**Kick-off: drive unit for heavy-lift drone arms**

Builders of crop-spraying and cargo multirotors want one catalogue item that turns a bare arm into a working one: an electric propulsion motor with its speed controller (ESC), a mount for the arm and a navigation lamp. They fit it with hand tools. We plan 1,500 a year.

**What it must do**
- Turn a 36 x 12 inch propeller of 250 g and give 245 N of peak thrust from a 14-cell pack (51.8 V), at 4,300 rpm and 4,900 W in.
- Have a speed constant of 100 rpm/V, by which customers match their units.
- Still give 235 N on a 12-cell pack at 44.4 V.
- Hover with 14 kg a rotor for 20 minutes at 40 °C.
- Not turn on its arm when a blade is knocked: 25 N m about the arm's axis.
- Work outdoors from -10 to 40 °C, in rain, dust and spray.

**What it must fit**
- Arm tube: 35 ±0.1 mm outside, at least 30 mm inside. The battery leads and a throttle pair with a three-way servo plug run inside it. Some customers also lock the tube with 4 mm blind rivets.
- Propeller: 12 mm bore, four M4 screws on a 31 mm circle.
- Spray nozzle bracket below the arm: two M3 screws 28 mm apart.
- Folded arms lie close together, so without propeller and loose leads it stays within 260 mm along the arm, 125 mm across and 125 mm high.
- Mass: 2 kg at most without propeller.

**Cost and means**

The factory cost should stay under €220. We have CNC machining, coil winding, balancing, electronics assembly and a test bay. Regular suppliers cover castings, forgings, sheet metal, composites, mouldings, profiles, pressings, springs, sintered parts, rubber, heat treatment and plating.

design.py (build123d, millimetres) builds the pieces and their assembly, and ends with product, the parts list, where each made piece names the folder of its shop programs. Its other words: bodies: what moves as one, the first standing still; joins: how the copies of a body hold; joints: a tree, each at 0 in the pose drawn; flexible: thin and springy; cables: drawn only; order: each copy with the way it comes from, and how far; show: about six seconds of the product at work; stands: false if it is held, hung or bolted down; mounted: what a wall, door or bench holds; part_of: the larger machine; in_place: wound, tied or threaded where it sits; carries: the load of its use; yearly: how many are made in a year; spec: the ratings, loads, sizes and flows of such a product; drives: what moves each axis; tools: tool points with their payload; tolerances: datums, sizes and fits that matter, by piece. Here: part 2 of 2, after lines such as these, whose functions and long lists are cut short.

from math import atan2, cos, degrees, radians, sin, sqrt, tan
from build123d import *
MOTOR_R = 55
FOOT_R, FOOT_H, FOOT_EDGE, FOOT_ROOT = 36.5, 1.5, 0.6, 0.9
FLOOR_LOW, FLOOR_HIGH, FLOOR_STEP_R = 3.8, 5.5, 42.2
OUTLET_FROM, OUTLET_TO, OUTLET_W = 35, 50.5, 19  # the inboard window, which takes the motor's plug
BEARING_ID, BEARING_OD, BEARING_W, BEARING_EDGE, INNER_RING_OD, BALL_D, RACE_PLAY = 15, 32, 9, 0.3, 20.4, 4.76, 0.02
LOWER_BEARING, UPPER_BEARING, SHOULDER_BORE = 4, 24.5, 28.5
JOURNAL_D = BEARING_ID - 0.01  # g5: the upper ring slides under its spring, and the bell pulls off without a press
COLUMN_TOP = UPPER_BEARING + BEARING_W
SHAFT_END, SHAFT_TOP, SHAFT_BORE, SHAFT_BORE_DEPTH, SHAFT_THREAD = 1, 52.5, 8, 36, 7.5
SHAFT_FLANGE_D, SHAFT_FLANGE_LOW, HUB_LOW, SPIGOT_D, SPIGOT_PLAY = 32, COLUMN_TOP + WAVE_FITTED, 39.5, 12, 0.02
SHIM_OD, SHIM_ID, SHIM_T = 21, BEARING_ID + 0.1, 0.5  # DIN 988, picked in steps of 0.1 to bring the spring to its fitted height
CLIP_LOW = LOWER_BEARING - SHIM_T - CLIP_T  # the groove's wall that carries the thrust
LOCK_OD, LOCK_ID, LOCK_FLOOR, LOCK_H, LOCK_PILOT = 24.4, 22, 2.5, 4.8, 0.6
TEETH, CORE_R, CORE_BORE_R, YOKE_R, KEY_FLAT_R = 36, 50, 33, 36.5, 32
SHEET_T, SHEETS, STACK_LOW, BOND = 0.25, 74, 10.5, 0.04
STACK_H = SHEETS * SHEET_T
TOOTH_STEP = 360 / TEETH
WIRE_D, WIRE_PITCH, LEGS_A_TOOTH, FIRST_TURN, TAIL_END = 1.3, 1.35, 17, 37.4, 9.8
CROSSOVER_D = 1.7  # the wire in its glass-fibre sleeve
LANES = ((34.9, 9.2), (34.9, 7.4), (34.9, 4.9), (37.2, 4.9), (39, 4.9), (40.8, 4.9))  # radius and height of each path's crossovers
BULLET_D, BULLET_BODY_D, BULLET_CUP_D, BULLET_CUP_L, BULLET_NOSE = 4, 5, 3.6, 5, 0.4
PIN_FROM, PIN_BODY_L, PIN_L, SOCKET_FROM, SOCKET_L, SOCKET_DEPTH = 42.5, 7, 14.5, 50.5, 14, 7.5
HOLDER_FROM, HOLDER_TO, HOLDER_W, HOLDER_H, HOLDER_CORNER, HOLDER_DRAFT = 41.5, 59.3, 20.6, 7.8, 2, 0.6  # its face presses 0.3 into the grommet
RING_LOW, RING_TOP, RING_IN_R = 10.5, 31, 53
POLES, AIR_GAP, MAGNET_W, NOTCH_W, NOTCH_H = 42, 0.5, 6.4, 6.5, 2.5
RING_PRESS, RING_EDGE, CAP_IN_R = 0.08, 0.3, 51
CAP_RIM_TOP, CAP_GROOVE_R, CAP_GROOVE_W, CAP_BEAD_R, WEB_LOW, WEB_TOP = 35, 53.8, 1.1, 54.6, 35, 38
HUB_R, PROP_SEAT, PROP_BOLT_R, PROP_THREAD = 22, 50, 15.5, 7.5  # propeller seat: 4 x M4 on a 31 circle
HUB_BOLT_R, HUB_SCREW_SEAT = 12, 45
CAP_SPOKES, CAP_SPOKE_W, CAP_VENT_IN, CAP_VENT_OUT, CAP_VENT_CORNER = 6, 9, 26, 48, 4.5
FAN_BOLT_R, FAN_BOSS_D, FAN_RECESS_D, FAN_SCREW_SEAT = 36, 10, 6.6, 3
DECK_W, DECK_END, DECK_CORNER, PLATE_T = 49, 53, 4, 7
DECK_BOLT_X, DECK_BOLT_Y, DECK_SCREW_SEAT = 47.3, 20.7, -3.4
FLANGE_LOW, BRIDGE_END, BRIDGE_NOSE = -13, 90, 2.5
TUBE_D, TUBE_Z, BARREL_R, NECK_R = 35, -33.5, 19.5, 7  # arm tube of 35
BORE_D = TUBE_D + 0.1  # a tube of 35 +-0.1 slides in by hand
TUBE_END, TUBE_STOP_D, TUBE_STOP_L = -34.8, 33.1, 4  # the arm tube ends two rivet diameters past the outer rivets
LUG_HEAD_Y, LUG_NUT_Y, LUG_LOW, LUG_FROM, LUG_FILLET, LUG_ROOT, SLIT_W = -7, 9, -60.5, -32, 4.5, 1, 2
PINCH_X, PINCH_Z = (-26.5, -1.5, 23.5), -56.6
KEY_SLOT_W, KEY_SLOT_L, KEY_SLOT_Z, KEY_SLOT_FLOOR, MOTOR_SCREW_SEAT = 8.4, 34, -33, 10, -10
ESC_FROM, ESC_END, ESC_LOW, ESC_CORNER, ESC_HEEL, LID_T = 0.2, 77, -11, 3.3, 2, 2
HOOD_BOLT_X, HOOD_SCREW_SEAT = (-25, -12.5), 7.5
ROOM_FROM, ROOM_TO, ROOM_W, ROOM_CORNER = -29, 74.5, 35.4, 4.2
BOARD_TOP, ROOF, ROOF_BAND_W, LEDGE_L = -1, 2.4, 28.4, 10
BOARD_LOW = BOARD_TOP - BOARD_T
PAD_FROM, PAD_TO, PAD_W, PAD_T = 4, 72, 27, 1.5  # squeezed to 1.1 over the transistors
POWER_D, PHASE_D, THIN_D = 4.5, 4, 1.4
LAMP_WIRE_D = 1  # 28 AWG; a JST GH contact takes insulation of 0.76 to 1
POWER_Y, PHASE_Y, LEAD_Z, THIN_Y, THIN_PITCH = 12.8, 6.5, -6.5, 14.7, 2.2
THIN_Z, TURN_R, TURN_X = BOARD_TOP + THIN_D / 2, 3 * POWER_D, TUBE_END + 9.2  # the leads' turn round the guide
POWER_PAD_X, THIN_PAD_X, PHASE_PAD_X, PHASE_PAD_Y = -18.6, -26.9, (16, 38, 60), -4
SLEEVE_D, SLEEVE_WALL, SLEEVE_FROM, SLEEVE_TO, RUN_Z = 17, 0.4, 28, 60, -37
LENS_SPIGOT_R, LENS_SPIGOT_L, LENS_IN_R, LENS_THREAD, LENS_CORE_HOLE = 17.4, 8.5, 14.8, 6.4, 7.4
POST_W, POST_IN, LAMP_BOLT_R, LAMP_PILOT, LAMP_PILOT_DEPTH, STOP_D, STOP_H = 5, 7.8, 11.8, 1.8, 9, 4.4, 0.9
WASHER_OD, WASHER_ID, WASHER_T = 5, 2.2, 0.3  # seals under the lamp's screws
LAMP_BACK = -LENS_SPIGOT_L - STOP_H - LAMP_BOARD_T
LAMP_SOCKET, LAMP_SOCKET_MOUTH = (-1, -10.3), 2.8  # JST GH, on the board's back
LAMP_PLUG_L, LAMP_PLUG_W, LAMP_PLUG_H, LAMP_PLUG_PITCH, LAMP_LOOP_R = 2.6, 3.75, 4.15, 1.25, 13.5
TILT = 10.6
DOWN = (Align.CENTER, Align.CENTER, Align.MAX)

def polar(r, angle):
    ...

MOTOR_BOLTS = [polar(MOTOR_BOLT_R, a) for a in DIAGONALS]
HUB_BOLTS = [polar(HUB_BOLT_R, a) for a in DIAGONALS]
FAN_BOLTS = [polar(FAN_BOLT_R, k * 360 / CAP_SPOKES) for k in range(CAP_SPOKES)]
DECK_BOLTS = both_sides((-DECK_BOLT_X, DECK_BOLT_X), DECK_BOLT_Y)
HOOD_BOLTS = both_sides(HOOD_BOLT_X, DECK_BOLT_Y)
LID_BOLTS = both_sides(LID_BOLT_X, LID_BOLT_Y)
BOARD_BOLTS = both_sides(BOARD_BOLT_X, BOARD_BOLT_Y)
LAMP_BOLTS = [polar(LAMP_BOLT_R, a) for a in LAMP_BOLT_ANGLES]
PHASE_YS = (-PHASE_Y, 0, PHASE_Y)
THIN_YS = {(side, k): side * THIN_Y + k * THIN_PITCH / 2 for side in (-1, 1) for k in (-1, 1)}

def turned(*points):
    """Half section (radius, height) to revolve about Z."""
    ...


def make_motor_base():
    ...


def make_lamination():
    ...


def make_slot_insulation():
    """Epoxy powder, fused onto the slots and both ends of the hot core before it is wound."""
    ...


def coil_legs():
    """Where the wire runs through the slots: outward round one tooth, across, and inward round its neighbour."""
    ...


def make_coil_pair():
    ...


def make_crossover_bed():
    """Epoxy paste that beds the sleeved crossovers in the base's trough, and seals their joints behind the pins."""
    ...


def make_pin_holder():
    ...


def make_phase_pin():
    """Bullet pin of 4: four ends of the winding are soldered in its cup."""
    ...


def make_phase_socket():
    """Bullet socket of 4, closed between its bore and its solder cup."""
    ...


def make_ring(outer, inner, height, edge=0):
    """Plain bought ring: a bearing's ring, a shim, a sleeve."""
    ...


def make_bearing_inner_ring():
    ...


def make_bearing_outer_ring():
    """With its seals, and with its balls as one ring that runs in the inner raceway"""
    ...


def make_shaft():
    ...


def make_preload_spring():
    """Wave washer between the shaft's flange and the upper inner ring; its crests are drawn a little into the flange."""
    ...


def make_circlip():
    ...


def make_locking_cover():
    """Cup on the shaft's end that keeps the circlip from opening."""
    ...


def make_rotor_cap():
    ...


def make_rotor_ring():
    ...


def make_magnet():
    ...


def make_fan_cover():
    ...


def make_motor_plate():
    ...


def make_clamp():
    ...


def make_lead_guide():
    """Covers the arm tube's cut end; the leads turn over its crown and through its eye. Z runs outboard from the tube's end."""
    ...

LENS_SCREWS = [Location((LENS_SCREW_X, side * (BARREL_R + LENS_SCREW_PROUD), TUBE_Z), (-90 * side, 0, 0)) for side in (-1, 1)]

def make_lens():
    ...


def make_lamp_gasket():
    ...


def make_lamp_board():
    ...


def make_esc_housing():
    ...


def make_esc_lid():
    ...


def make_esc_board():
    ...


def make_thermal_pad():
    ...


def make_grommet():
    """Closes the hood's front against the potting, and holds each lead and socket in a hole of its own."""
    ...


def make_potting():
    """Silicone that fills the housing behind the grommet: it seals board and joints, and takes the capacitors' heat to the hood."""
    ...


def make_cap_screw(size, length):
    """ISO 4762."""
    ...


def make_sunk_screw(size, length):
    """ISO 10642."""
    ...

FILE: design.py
def make_lamp_screw():
    """Pan-head tapping screw 2.2 x 9.5."""
    with BuildPart() as screw:
        revolve(turned((0, 1.8), (0, -9.5), (0.2, -9.5), (1.1, -7.7), (1.1, 0), (2.1, 0), (2.1, 1.1), (1.4, 1.8)), Axis.Z)
        with Locations((0, 0, 1.8)), PolarLocations(0, 2, angular_range=180):
            Box(2, 0.5, 1, align=DOWN, mode=Mode.SUBTRACT)
    return screw.part


def make_throttle_plug():
    """JR servo plug, three ways at 2.54."""
    with BuildPart() as plug:
        Box(14, 2.7, 7.9)
        with Locations(*[(-7, 0, k * 2.54) for k in (-1, 0, 1)]):
            Box(12, 1, 1, mode=Mode.SUBTRACT)
    return plug.part


def make_lamp_plug():
    """JST GH plug, two ways at 1.25: the part that stands out of its socket."""
    with BuildPart() as plug:
        Box(LAMP_PLUG_L, LAMP_PLUG_W, LAMP_PLUG_H, align=(Align.MAX, Align.CENTER, Align.MAX))
    return plug.part


def make_rubber_band():
    with BuildPart() as band:
        with BuildSketch(Plane.YZ):
            RectangleRounded(23.5, 23, 8)
            RectangleRounded(21.5, 21, 7, mode=Mode.SUBTRACT)
        extrude(amount=2.5, both=True)
    return band.part


# ---------------------------------------------------------------- places

UNIT = Pos(0, 0, MOTOR_R) * Rot(0, TILT, 0) * Rot(-90, 0, 0)
ESC = UNIT * Pos(BRIDGE_END, 0, 0)
LAMP = UNIT * Pos(-DECK_END, 0, TUBE_Z) * Rot(0, -90, 0)
OVER = Rot(180, 0, 0)
ALONG = Rot(0, 90, 0) * Rot(0, 0, 90)
LAMP_PLUG = LAMP * Pos(LAMP_SOCKET[0] - LAMP_SOCKET_MOUTH, LAMP_SOCKET[1], LAMP_BACK)
PLUG = Pos(112, -37, 38) * Rot(-10, 5, 0)


def at(x, y, z, frame=UNIT):
    return (frame * Pos(x, y, z)).position


def way(x, y, z):
    return (at(x, y, z) - at(0, 0, 0)).normalized()


THRUST, INBOARD, ACROSS = way(0, 0, 1), way(1, 0, 0), way(0, 1, 0)


def lead(d, finish, stations):
    """A cable through stations: points, or (point, direction) where its direction is given."""
    points = [s[0] if isinstance(s, tuple) else s for s in stations]
    chords = [(b - a).normalized() for a, b in zip(points, points[1:])]
    smooth = [a + b for a, b in zip(chords[:1] + chords, chords + chords[-1:])]
    return {"d": d, "finish": finish, "through": [["frame", p, s[1] if isinstance(s, tuple) else t.normalized()] for s, p, t in zip(stations, points, smooth)]}


def round_the_guide(y, angles, radius=TURN_R):
    """Along the plate's channel, and down through the clamp's window over the lead guide's crown."""
    return [(at(12, y, LEAD_Z), -INBOARD),
            *[(at(TURN_X - radius * sin(radians(a)), y, LEAD_Z - radius + radius * cos(radians(a))), way(-cos(radians(a)), 0, -sin(radians(a)))) for a in angles]]


def into_the_arm(y, out, radius=TURN_R):
    """Round the guide, through its eye, and out through the sleeve."""
    middle, twist, back = (y + out) / 2, (y - out) / 2, LEAD_Z - 2 * radius
    return [*round_the_guide(y, range(0, 181, 45), radius),
            *[at(x, middle + twist * cos(radians(a)), back + (RUN_Z - back) * a / 180 + twist * sin(radians(a))) for x, a in ((-9, 30), (3, 90), (15, 150))],
            (at(SLEEVE_FROM, out, RUN_Z), INBOARD), (at(SLEEVE_TO + 2, out, RUN_Z), INBOARD)]


def power_lead(side, finish, hank):
    y, paired = side * POWER_Y, side * 2.3
    return lead(POWER_D, finish, [(at(POWER_PAD_X, y, BOARD_LOW - POWER_D / 2, ESC), -INBOARD), (at(ROOM_FROM, y, LEAD_Z, ESC), -INBOARD), (at(40, y, LEAD_Z), -INBOARD),
                                  *into_the_arm(paired, -paired - 0.5), *map(Vector, hank)])


def thin_lead(side, k):
    """From its pad on the ESC board, over the battery lead and down into the plate's funnel; k is -1 or 1 for the two wires of a pair."""
    y, beside = THIN_YS[side, k], k * THIN_D / 2
    return [(at(THIN_PAD_X, y, THIN_Z, ESC), -INBOARD), (at(56, y, THIN_Z), -INBOARD), at(46, side * 14.8 + beside, -1.8), at(36, side * 14.8 + beside, -4.3),
            at(25, side * 10.2 + beside, -4.6), at(18, side * 7 + beside, -5.2)]


def throttle_lead(k, finish):
    beside = Vector(0, k * 0.4, -k * 0.6)
    return lead(THIN_D, finish, [*thin_lead(-1, k), *into_the_arm(*[y + k * THIN_D / 2 for y in (-6, -6.5)], TURN_R + 0.7), *[Vector(p) + beside for p in THROTTLE_HANK],
                                 (at(7, 0, -k * 2.54, PLUG), at(-1, 0, 0, PLUG) - PLUG.position)])


def lamp_lead(k, finish):
    """Its loop behind the lamp is the slack that lets the lamp be plugged outside the barrel."""
    loop = [at(*polar(LAMP_LOOP_R + k * THIN_D / 2, a), LAMP_BACK - 3.5, LAMP) for a in range(70, 220, 29)]
    into_plug = at(1, 0, 0, LAMP) - LAMP.position
    return lead(LAMP_WIRE_D, finish, [*thin_lead(1, k), *round_the_guide(6 + k * THIN_D / 2, (0, 45, 85)), *loop, (at(-LAMP_PLUG_L, -k * LAMP_PLUG_PITCH / 2, -LAMP_PLUG_H / 2, LAMP_PLUG), into_plug)])


def phase_lead(k):
    """From its pad to its socket, potted in, 2.5 off the board's underside."""
    y, clear, cup = PHASE_YS[k], BOARD_LOW - 2.5 - PHASE_D / 2, SOCKET_FROM + SOCKET_L - BRIDGE_END
    pad, past_drivers = (PHASE_PAD_X[k], PHASE_PAD_Y, BOARD_LOW - PHASE_D / 2), [(PHASE_PAD_X[k] - 26, y, clear)] if k else []
    rise = [at(PHASE_PAD_X[k] - 13, (PHASE_PAD_Y + y) / 2, clear, ESC)] if k else []
    stations = [*past_drivers, (-2, y, clear), (-17, y, clear), (cup, y, LEAD_Z), (cup - BULLET_CUP_L / 2, y, LEAD_Z)]
    return lead(PHASE_D, "black rubber", [(at(*pad, ESC), -INBOARD), *rise, *[(at(*p, ESC), -INBOARD) for p in stations]])


def crossover(start, end, lane):
    """Sleeved winding wire along its lane, between two stops: each an angle and the stations that lead off the lane there."""
    (first, come), (last, go) = start, end
    steps = int((last - first) // 30) + 1
    angles = [first + (last - first) * k / steps for k in range(steps + 1)] if last - first > 2 else []
    along = [(at(*polar(lane[0], a), lane[1]), way(*polar(1, a + 90), 0)) for a in angles]
    return lead(CROSSOVER_D, "black rubber", [*[(s[0], -s[1]) if isinstance(s, tuple) else s for s in reversed(come)], *along, *go])


def winding():
    """Delta. Each phase has two paths, each one unbroken wire from a pin once round the core through every sixth coil pair; odd paths run backward."""
    def tail(leg, pair, lane, turn):
        angle, height = degrees(atan2(leg.Y, leg.X)) + 2 * TOOTH_STEP * pair, min(max(lane[1], 6.6), 8.7)
        return angle + 7 * turn, [at(*polar((2 * leg.length + lane[0]) / 3, angle + turn), height), (at(*polar(leg.length, angle), TAIL_END), THRUST)]

    def pin(phase, side, upper):
        half = CROSSOVER_D / 2
        y, z, x = PHASE_YS[phase % 3] + side * half, LEAD_Z + upper * half, OUTLET_FROM + 2.5 + upper * half
        return (17 if side > 0 else 343), [at(x, (y + 2 * side * OUTLET_W / 4) / 2, FLOOR_LOW + 1.2), (at(x, y, -1), -THRUST),
                                           (at(HOLDER_FROM, y, z), INBOARD), (at(PIN_FROM + 1, y, z), INBOARD)]

    wires, legs = [], coil_legs()
    for path, lane in enumerate(LANES):
        backward = path % 2
        stops = [pin(path + backward, 1, 1 - 2 * backward),
                 *[tail(leg, pair, lane, turn) for pair in range(path, TEETH // 2, len(LANES)) for leg, turn in ((legs[0], -1), (legs[-1], 1))],
                 pin(path + 1 - backward, -1, 1 - 2 * backward)]
        wires += [crossover(start, end, lane) for start, end in zip(stops[::2], stops[1::2])]
    return wires


RED_HANK = [(86, -32, 39), (110, -26, 23), (131, -26, 13), (152, -23, 6), (171, -22, 3), (182, -22, 11), (171, -27, 23), (152, -29, 23), (131, -29, 22), (110, -31, 31), (93, -31, 34),
            (89, -27, 22), (102, -25, 10), (131, -33, 17), (155, -37, 24), (168, -39, 22), (174, -38, 13), (164, -37, 5), (131, -35, 9), (98, -39, 4), (83, -40, 11), (78, -42, 21),
            (88, -43, 27), (108, -42, 27), (131, -38, 22), (145, -35, 22)]
BLACK_HANK = [(88, -30, 33), (110, -24, 23), (131, -25, 18), (155, -21, 20), (171, -20, 24), (180, -18, 16), (175, -16, 6), (157, -20, 4), (131, -29, 10), (110, -27, 6), (92, -29, 7),
              (81, -32, 15), (79, -35, 26), (87, -37, 33), (104, -37, 31), (131, -34, 23), (148, -40, 19), (165, -43, 18), (176, -40, 11), (171, -33, 3), (153, -31, 4), (131, -36, 13),
              (106, -42, 11), (90, -44, 11), (82, -46, 18), (88, -47, 25), (104, -45, 23), (131, -40, 18), (142, -41, 18)]
THROTTLE_HANK = [(78, -33, 46), (90, -28, 41), (94, -27, 34), (88, -29, 30), (79, -35, 34), (74, -39, 41), (76, -40, 45), (84, -38, 44), (98, -32, 37),
                 (114, -28, 25), (131, -29, 17), (152, -33, 23), (164, -34, 25), (173, -33, 18), (168, -36, 11), (153, -41, 12), (131, -39, 10),
                 (108, -42, 7), (90, -44, 7), (79, -46, 16), (83, -47, 26), (102, -46, 26), (121, -43, 22), (131, -41, 21), (140, -44, 24), (139, -43, 31), (128, -39, 35)]

if __name__ == "__main__":
    lamination, coil_pair, magnet, pin, socket = make_lamination(), make_coil_pair(), make_magnet(), make_phase_pin(), make_phase_socket()
    inner_ring, outer_ring = make_bearing_inner_ring(), make_bearing_outer_ring()
    m3x8, m3x20, m4x10, m4x16, m4x20 = (make_cap_screw(*size) for size in ((3, 8), (3, 20), (4, 10), (4, 16), (4, 20)))
    m3x6, board_screw, sunk_screw, lamp_screw = make_cap_screw(3, 6), make_cap_screw(2.5, 6), make_sunk_screw(2.5, 8), make_lamp_screw()
    washer = make_ring(WASHER_OD, WASHER_ID, WASHER_T)
    assembly = Compound(children=[
        UNIT * make_clamp(),  # Clamp-1
        LAMP * Pos(0, 0, -DECK_END - TUBE_END) * make_lead_guide(),  # Lead guide-1
        UNIT * make_motor_plate(),  # Motor plate-1
        *[UNIT * Pos(x, y, DECK_SCREW_SEAT) * m3x8 for x, y in DECK_BOLTS],  # Plate screw with thread lock
        *[UNIT * Pos(x, LUG_HEAD_Y, PINCH_Z) * Rot(90, 0, 0) * m4x16 for x in PINCH_X],  # Pinch screw with nylon patch
        *[UNIT * Pos(x, y, MOTOR_SCREW_SEAT) * OVER * m4x20 for x, y in MOTOR_BOLTS],  # Motor screw with thread lock
        UNIT * make_motor_base(),  # Motor base-1
        *[UNIT * Pos(0, 0, STACK_LOW + k * SHEET_T) * lamination for k in range(SHEETS)],  # Stator lamination
        UNIT * Pos(0, 0, STACK_LOW) * make_slot_insulation(),  # Slot insulation-1
        *[UNIT * Rot(0, 0, 2 * k * TOOTH_STEP) * coil_pair for k in range(TEETH // 2)],  # Stator coil pair
        UNIT * make_crossover_bed(),  # Crossover bed-1
        UNIT * Pos(HOLDER_FROM, 0, LEAD_Z) * ALONG * make_pin_holder(),  # Pin holder-1
        *[UNIT * Pos(PIN_FROM, y, LEAD_Z) * ALONG * pin for y in PHASE_YS],  # Phase pin
        *[UNIT * Pos(0, 0, z) * outer_ring for z in (LOWER_BEARING, UPPER_BEARING)],  # Bearing outer ring
        *[UNIT * Pos(0, 0, z) * inner_ring for z in (LOWER_BEARING, UPPER_BEARING)],  # Bearing inner ring
        UNIT * Pos(0, 0, COLUMN_TOP) * make_preload_spring(),  # Preload spring-1
        UNIT * make_shaft(),  # Shaft-1
        UNIT * Pos(0, 0, LOWER_BEARING - SHIM_T) * make_ring(SHIM_OD, SHIM_ID, SHIM_T),  # Shim-1
        UNIT * Pos(0, 0, CLIP_LOW) * make_circlip(),  # Circlip-1
        UNIT * Pos(0, 0, SHAFT_END - LOCK_FLOOR) * make_locking_cover(),  # Locking cover-1
        UNIT * Pos(0, 0, SHAFT_END - LOCK_FLOOR) * OVER * make_sunk_screw(3, 8),  # Locking screw with thread lock-1
        UNIT * make_rotor_cap(),  # Rotor cap-1
        *[UNIT * Pos(x, y, HUB_SCREW_SEAT) * m4x10 for x, y in HUB_BOLTS],  # Hub screw with thread lock
        UNIT * Pos(0, 0, RING_LOW) * make_rotor_ring(),  # Rotor ring-1
        *[UNIT * Rot(0, 0, k * 360 / POLES) * Pos(0, 0, STACK_LOW) * magnet for k in range(POLES)],  # Rotor magnet
        UNIT * Pos(0, 0, WEB_TOP) * make_fan_cover(),  # Fan cover-1
        *[UNIT * Pos(x, y, WEB_TOP + FAN_SCREW_SEAT) * m3x6 for x, y in FAN_BOLTS],  # Fan screw with thread lock
        ESC * make_esc_housing(),  # ESC housing-1
        ESC * Pos(0, 0, ROOF - PAD_T) * make_thermal_pad(),  # Thermal pad-1
        ESC * Pos(0, 0, BOARD_LOW) * make_esc_board(),  # ESC board-1
        *[ESC * Pos(x, y, BOARD_LOW) * OVER * board_screw for x, y in BOARD_BOLTS],  # Board screw with thread lock
        ESC * make_grommet(),  # Grommet-1
        *[UNIT * Pos(SOCKET_FROM, y, LEAD_Z) * ALONG * socket for y in PHASE_YS],  # Phase socket
        ESC * make_potting(),  # Potting-1
        ESC * Pos(0, 0, ESC_LOW - LID_T) * make_esc_lid(),  # ESC lid-1
        *[ESC * Pos(x, y, ESC_LOW - LID_T) * OVER * sunk_screw for x, y in LID_BOLTS],  # Lid screw with thread lock
        *[ESC * Pos(x, y, HOOD_SCREW_SEAT) * m3x20 for x, y in HOOD_BOLTS],  # Hood screw with thread lock
        LAMP * make_lens(),  # Lens-1
        LAMP * Pos(0, 0, -LENS_SPIGOT_L - STOP_H) * make_lamp_gasket(),  # Lamp gasket-1
        LAMP * Pos(0, 0, LAMP_BACK) * make_lamp_board(),  # Lamp board-1
        *[LAMP * Pos(x, y, LAMP_BACK - WASHER_T) * washer for x, y in LAMP_BOLTS],  # Sealing washer
        *[LAMP * Pos(x, y, LAMP_BACK - WASHER_T) * OVER * lamp_screw for x, y in LAMP_BOLTS],  # Lamp screw
        LAMP_PLUG * make_lamp_plug(),  # Lamp plug-1
        *[UNIT * place * sunk_screw for place in LENS_SCREWS],  # Lens screw with nylon patch
        UNIT * Pos(SLEEVE_FROM, -0.5, RUN_Z) * Rot(0, 90, 0) * make_ring(SLEEVE_D, SLEEVE_D - 2 * SLEEVE_WALL, SLEEVE_TO - SLEEVE_FROM),  # Lead sleeve-1
        PLUG * make_throttle_plug(),  # Throttle plug-1
        Pos(131, -32.5, 16.3) * make_rubber_band(),  # Rubber band-1
    ])


def copies(piece, count):
    return [f"{piece}-{k + 1}" for k in range(count)]


def put(names, direction, travel):
    return {"put": names, "from": direction, "travel": travel}


def screws(piece, count=4):
    return copies(f"{piece} screw with thread lock", count)


LAMINATIONS, COILS, MAGNETS = copies("Stator lamination", SHEETS), copies("Stator coil pair", TEETH // 2), copies("Rotor magnet", POLES)
PINS, SOCKETS = copies("Phase pin", 3), copies("Phase socket", 3)
ALUMINIUM = "aluminium 6061-T6"

product = {
    "name": "Drone propulsion motor with ESC, 100 KV",
    "yearly": 1500,
    "pieces": {
        "Clamp": {"folder": "clamp", "material": ALUMINIUM, "finish": "aluminium"},
        "Motor plate": {"folder": "motor_plate", "material": ALUMINIUM, "finish": "aluminium"},
        "Motor base": {"folder": "motor_base", "material": ALUMINIUM, "finish": "aluminium"},
        "Stator lamination": {"folder": "lamination", "material": "electrical steel NO25", "finish": "steel"},
        "Stator coil pair": {"folder": "coil_pair", "material": "copper", "finish": "copper", "flexible": True},
        "Pin holder": {"folder": "pin_holder", "material": "PA6-GF30", "finish": "#26272a plastic"},
        "Lead guide": {"folder": "lead_guide", "material": "PA6-GF30", "finish": "#26272a plastic"},
        "Shaft": {"folder": "shaft", "material": "stainless steel 420", "finish": "stainless steel"},
        "Locking cover": {"folder": "locking_cover", "material": ALUMINIUM, "finish": "aluminium"},
        "Rotor cap": {"folder": "rotor_cap", "material": ALUMINIUM, "finish": "aluminium"},
        "Rotor ring": {"folder": "rotor_ring", "material": "structural steel S355", "finish": "black paint"},
        "Fan cover": {"folder": "fan_cover", "material": "PA6-GF30", "finish": "#26272a plastic"},
        "ESC housing": {"folder": "esc_housing", "material": ALUMINIUM, "finish": "#929396 anodised aluminium"},
        "ESC lid": {"folder": "esc_lid", "material": "aluminium 5052-H32", "finish": "#929396 anodised aluminium"},
        "ESC board": {"folder": "esc_board", "material": "FR4", "finish": "green plastic"},
        "Thermal pad": {"folder": "thermal_pad", "material": "silicone", "finish": "#7fa6c9 rubber"},
        "Grommet": {"folder": "grommet", "material": "rubber EPDM", "finish": "black rubber"},
        "Lens": {"folder": "lens", "material": "PC", "finish": "#dcdce2 plastic"},  # opal, it lets the lamp through
        "Lamp gasket": {"folder": "lamp_gasket", "material": "silicone", "finish": "#ececec rubber"},  # 30 Shore A, so that the board squeezes it all round
        "Lamp board": {"folder": "lamp_board", "material": "FR4", "finish": "white plastic"},
        "Rotor magnet": {"bought": "arc magnet N45SH 18.5 x 6.4 x 2.45, nickel plated", "material": "neodymium", "finish": "nickel", "grams": 2.2},  # north and south face the core in turn
        "Slot insulation": {"bought": "epoxy resin powder for slot coating, class H", "material": "epoxy resin", "finish": "#1f4a34 plastic", "grams": 7.5},
        "Crossover bed": {"bought": "epoxy resin paste, class F", "material": "epoxy resin", "finish": "black plastic", "grams": 7},
        "Potting": {"bought": "silicone potting resin, 1 W/m K", "material": "silicone", "finish": "#55585c rubber", "grams": 54},
        "Phase pin": {"bought": "gold bullet connector 4 mm, male, 70 A", "material": "brass C360", "finish": "gold", "grams": 1.5},
        "Phase socket": {"bought": "gold bullet connector 4 mm, female, 70 A", "material": "brass C360", "finish": "gold", "grams": 1.2},
        "Lamp plug": {"bought": "JST GH plug, 2 way", "material": "PBT-GF30", "finish": "white plastic", "grams": 0.1},
        "Bearing outer ring": {"bought": "BEARING 6002-2RS C4, sealed, 15 x 32 x 9", "material": "bearing steel 100Cr6", "finish": "steel", "grams": 21},  # with its balls and seals
        "Bearing inner ring": {"bought": "BEARING 6002-2RS C4, sealed, 15 x 32 x 9", "material": "bearing steel 100Cr6", "finish": "steel", "grams": 10},
        "Preload spring": {"bought": "wave spring washer 17 x 20.5 x 0.45, 3 waves, 80 N at 1.5", "material": "stainless spring steel 301", "finish": "stainless steel", "grams": 0.4, "flexible": True},
        "Shim": {"bought": "shim washer DIN 988 15 x 21 x 0.5", "material": "stainless steel 304", "finish": "stainless steel", "grams": 0.7},
        "Circlip": {"bought": "circlip DIN 471 15 x 1", "material": "stainless spring steel 301", "finish": "stainless steel", "grams": 0.7, "flexible": True},
        "Plate screw with thread lock": {"bought": "ISO4762 M3x8", "finish": "stainless steel"},
        "Pinch screw with nylon patch": {"bought": "ISO4762 M4x16", "finish": "stainless steel"},
        "Motor screw with thread lock": {"bought": "ISO4762 M4x20", "finish": "#2a2a2c stainless steel"},
        "Hub screw with thread lock": {"bought": "ISO4762 M4x10", "finish": "stainless steel"},
        "Fan screw with thread lock": {"bought": "ISO4762 M3x6", "finish": "stainless steel"},
        "Hood screw with thread lock": {"bought": "ISO4762 M3x20", "finish": "stainless steel"},
        "Board screw with thread lock": {"bought": "ISO4762 M2.5x6", "finish": "stainless steel"},
        "Lid screw with thread lock": {"bought": "ISO10642 M2.5x8", "finish": "stainless steel"},
        "Locking screw with thread lock": {"bought": "ISO10642 M3x8", "finish": "stainless steel"},
        "Lens screw with nylon patch": {"bought": "ISO10642 M2.5x8", "finish": "stainless steel"},
        "Lamp screw": {"bought": "TAPPING 2.2x9.5", "finish": "stainless steel"},
        "Sealing washer": {"bought": "NYLON M2"},
        "Lead sleeve": {"bought": "cable sleeve 17 x 32", "material": "PVC", "finish": "white plastic", "grams": 0.9},
        "Throttle plug": {"bought": "JR servo plug, 3 way", "material": "PA6", "finish": "black plastic", "grams": 0.4},
        "Rubber band": {"bought": "rubber band 5 x 1", "material": "rubber NR", "finish": "#c8901a rubber", "grams": 0.5},
    },
    "bodies": {
        "frame": ["Clamp-1"],
        "rotor": ["Shaft-1", "Rotor cap-1", "Rotor ring-1", "Fan cover-1", "Preload spring-1", "Shim-1", "Circlip-1", "Locking cover-1",
                  *copies("Bearing inner ring", 2), *MAGNETS, *screws("Hub"), *screws("Fan", CAP_SPOKES), *screws("Locking", 1)],
    },
    "joins": [
        *[[sheet, "Motor base-1", "glue"] for sheet in LAMINATIONS],  # the sheets are baked into one core first
        ["Slot insulation-1", LAMINATIONS[-1], "glue"],  # fused to the whole core
        *[[coil, "Slot insulation-1", "glue"] for coil in COILS],  # the wound core is dipped in varnish
        *[[piece, "Motor base-1", "glue"] for piece in ("Crossover bed-1", "Pin holder-1")],
        *[[pin, "Pin holder-1", "glue"] for pin in PINS],
        *[[magnet, holder, "glue"] for magnet in MAGNETS for holder in ("Rotor ring-1", "Rotor cap-1")],
        *[[ring, "Motor base-1", "press"] for ring in copies("Bearing outer ring", 2)],  # and bonded with retaining compound for 150 C
        ["Rotor ring-1", "Rotor cap-1", "press"],
        ["Circlip-1", "Shaft-1", "snap"],
        ["Thermal pad-1", "ESC housing-1", "glue"],  # tacky, and squeezed by the transistors
        ["Grommet-1", "ESC housing-1", "glue"],
        *[[piece, "Potting-1", "glue"] for piece in ("ESC housing-1", *SOCKETS)],  # on primed faces
        ["Lead guide-1", "Clamp-1", "glue"],
    ],
    "joints": [{"name": "rotor", "type": "hinge", "on": "frame", "moves": "rotor", "at": at(0, 0, STACK_LOW), "axis": -THRUST}],
    # 51 turns in series, 21 pole pairs: 104 rpm/V, and 10.5 uH and 7 milliohms a phase as a star.
    # Six steps at 22 degrees of advance give 9.5 N m at 4300 rpm on 51.8 V, with 118 A in the motor and 94 A from the battery, for seconds.
    # On 12 cells, at 28 to 30 degrees, the thrust is 237 N with a charged pack (48.3 V) and 214 N on 44.4 V.
    # 5.4 N m, the hover of 14 kg, takes 62 A and loses about 120 W in the motor, which the fan and the propeller's wash carry off.
    "drives": [{"joint": "rotor", "by": ["Stator coil pair-1", "Rotor ring-1"], "rated": 5.4, "peak": 9.5, "speed": 4300 * 6, "brake": False}],
    "tools": [{"on": "Rotor cap-1", "at": at(0, 0, PROP_SEAT), "payload_kg": 0.25}],  # the 36 x 12 propeller; its thrust is under carries
    "carries": [{"on": ["Rotor cap-1"], "newtons": 245, "way": THRUST}],  # peak thrust
    # Supply rails
    #   VBAT   12 or 14 cells, 44.4 to 58.8 V, 100 A peak: red and black 12 AWG leads to the ESC's three half bridges
    #   12 V   step-down converter on the ESC board, 0.7 A: gate drivers, and behind a resettable fuse and a resistor the lamp (52 mA), by its thin pair and plug
    #   3.3 V  regulator on the ESC board, 50 mA: controller, current amplifier and the optocoupler's output
    # Motor: three phase leads from the half bridges to the sockets; from the pins, the winding's wire through the coil pairs.
    # Throttle: white and black pair from the plug to the optocoupler's diode; neither wire meets the ESC's ground.
    # There is no brake, encoder, main fuse or stop button: the rotor's place is read from the idle phase, and the aircraft's battery plug isolates.
    # Current limit, and the stop when the pulses fail, are the firmware's, which is loaded by four test pads and is left out here
    "cables": [
        power_lead(1, "#d21f26 rubber", RED_HANK), power_lead(-1, "black rubber", BLACK_HANK),
        throttle_lead(-1, "black rubber"), throttle_lead(1, "#f4f4f4 plastic"),
        lamp_lead(-1, "#b4b4b8 plastic"), lamp_lead(1, "#f4f4f4 plastic"),
        *[phase_lead(k) for k in range(3)], *winding(),
    ],
    "order": [
        {"group": "stator", "steps": [
            *[put([sheet], THRUST, 5) for sheet in LAMINATIONS], {"put": ["Slot insulation-1"], "in_place": "poured"},
            *[{"put": [coil], "in_place": "wound"} for coil in COILS]]},
        # The bell is then balanced on its journal to G6.3 (4 g mm a plane), with epoxy putty between the magnets' ends and under the cap's web
        {"group": "bell", "steps": [
            {"put": ["Rotor cap-1"]}, put(["Shaft-1"], -THRUST, 30), put(screws("Hub"), THRUST, 20),
            put(["Rotor ring-1"], -THRUST, 10), put(MAGNETS, -THRUST, 25), put(["Preload spring-1"], -THRUST, 40)]},
        {"group": "plug", "steps": [{"put": ["Pin holder-1"]}, put(PINS, -INBOARD, 20)]},  # the winding's ends, led out through the outlet, are soldered in the pins first

        {"group": "motor", "steps": [
            {"put": ["Motor base-1"]},
            put(["Bearing outer ring-1", "Bearing inner ring-1"], -THRUST, 20), put(["Bearing outer ring-2", "Bearing inner ring-2"], THRUST, 15),  # pressed by their outer rings, wet with compound
            put(["@stator"], THRUST, 35), put(["@plug"], -THRUST, 10), {"put": ["Crossover bed-1"], "in_place": "poured"}, put(["@bell"], THRUST, 40),
            put(["Shim-1"], -THRUST, 10), put(["Circlip-1"], -THRUST, 10), put(["Locking cover-1"], -THRUST, 10), put(screws("Locking", 1), -THRUST, 15),
            put(["Fan cover-1"], THRUST, 20), put(screws("Fan", CAP_SPOKES), THRUST, 15)]},
        # The board is programmed, and gets all its leads through the grommet, on the bench. The housing is potted upside down under vacuum,
        # on a jig that closes the hood's underside
        {"group": "esc", "steps": [
            {"put": ["ESC housing-1"]}, put(["Thermal pad-1"], -THRUST, 20), put(["ESC board-1"], -THRUST, 20), put(screws("Board"), -THRUST, 20),
            put(["Grommet-1"], -THRUST, 25), put(SOCKETS, -INBOARD, 10), {"put": ["Potting-1"], "in_place": "poured"},
            put(["ESC lid-1"], -THRUST, 10), put(screws("Lid"), -THRUST, 15)]},
        {"group": "lamp", "steps": [
            {"put": ["Lens-1"]}, put(["Lamp gasket-1"], INBOARD, 10), put(["Lamp board-1"], INBOARD, 10),
            put(copies("Sealing washer", 2), INBOARD, 5), put(copies("Lamp screw", 2), INBOARD, 15),
            put(["Lamp plug-1"], INBOARD, 10)]},  # its wires reach out of the barrel
        {"put": ["Clamp-1"]}, put(["Lead guide-1"], INBOARD, 90),
        # The ESC lies 15 back on the bridge while its leads are laid in trough and window, and led back through the guide
        put(["Motor plate-1"], THRUST, 25), put(screws("Plate"), THRUST, 15),
        put(["@motor"], THRUST, 25), put(screws("Motor"), -THRUST, 60),
        put(["@esc"], INBOARD, 45), put(screws("Hood"), THRUST, 30),  # pushed home along the bridge, its sockets onto the motor's pins
        put(["@lamp"], -INBOARD, 25), put(["Lens screw with nylon patch-1"], -ACROSS, 15), put(["Lens screw with nylon patch-2"], ACROSS, 15),
        put(copies("Pinch screw with nylon patch", 3), -ACROSS, 30), put(["Lead sleeve-1"], INBOARD, 30), put(["Throttle plug-1"], -THRUST, 10),
        {"put": ["Rubber band-1"], "in_place": "tied"},
    ],
    "show": [{"move": {"rotor": 180}, "seconds": 1.5}, {"light": True, "seconds": 0.5}, {"move": {"rotor": 2160}, "seconds": 4, "steady": True}],
    "tolerances": {
        "Clamp": {"general": "ISO 2768-mK", "datums": [[0, DECK_BOLT_Y, -PLATE_T], [0, 0, TUBE_Z]], "features": [{"at": [0, 0, TUBE_Z], "d": BORE_D, "size": [0, 0.05]}]},
        "Motor base": {"general": "ISO 2768-mK", "datums": [[0, FOOT_R - 5, 0], [0, 0, LOWER_BEARING]],
                       "features": [*[{"at": [0, 0, z + BEARING_W / 2], "size": "js6", "position": 0.02, "ra": 0.8} for z in (LOWER_BEARING, UPPER_BEARING)],
                                    {"at": [0, BOND - CORE_BORE_R, STACK_LOW + STACK_H / 2], "size": "js7", "position": 0.03}]},
        "Stator lamination": {"features": [{"at": [0, -CORE_BORE_R, SHEET_T / 2], "size": "JS10"}]},
        "Shaft": {"general": "ISO 2768-mK", "datums": [[JOURNAL_D / 2, 0, UPPER_BEARING], [HUB_BOLT_R, 0, HUB_LOW]],
                  "features": [{"at": [JOURNAL_D / 2, 0, UPPER_BEARING], "size": "js5", "ra": 0.4},
                               {"at": [(SPIGOT_D - SPIGOT_PLAY) / 2, 0, HUB_SCREW_SEAT], "size": "js6", "position": 0.01}]},
        "Rotor cap": {"general": "ISO 2768-mK", "datums": [[HUB_BOLT_R, 0, HUB_LOW], [SPIGOT_D / 2, 0, HUB_SCREW_SEAT]],
                      "features": [{"at": [SPIGOT_D / 2, 0, HUB_SCREW_SEAT], "size": "JS7"},
                                   {"at": [RING_IN_R + RING_PRESS / 2, 0, RING_TOP - 1], "size": "js6", "position": 0.05}]},
        "Rotor ring": {"general": "ISO 2768-mK", "features": [{"at": [RING_IN_R, 0, STACK_H], "size": "js6"}]},
    },
    "stands": False,
    "mounted": ["Clamp-1"],  # on the aircraft's arm tube; 1.8 N m on each pinch screw, of which the patch may take 0.9, holds 30 N m of roll
    "part_of": "heavy-lift multirotor",
    # The motor is open, with sealed bearings and a varnished winding; the ESC is potted
    "spec": {"grams": 1700, "volts": 51.8, "watts": 4900, "rpm": 4300, "use": "vehicle, outdoor",
             "loads": [{"joint": "rotor", "newton_metres": 9.5}]},
}
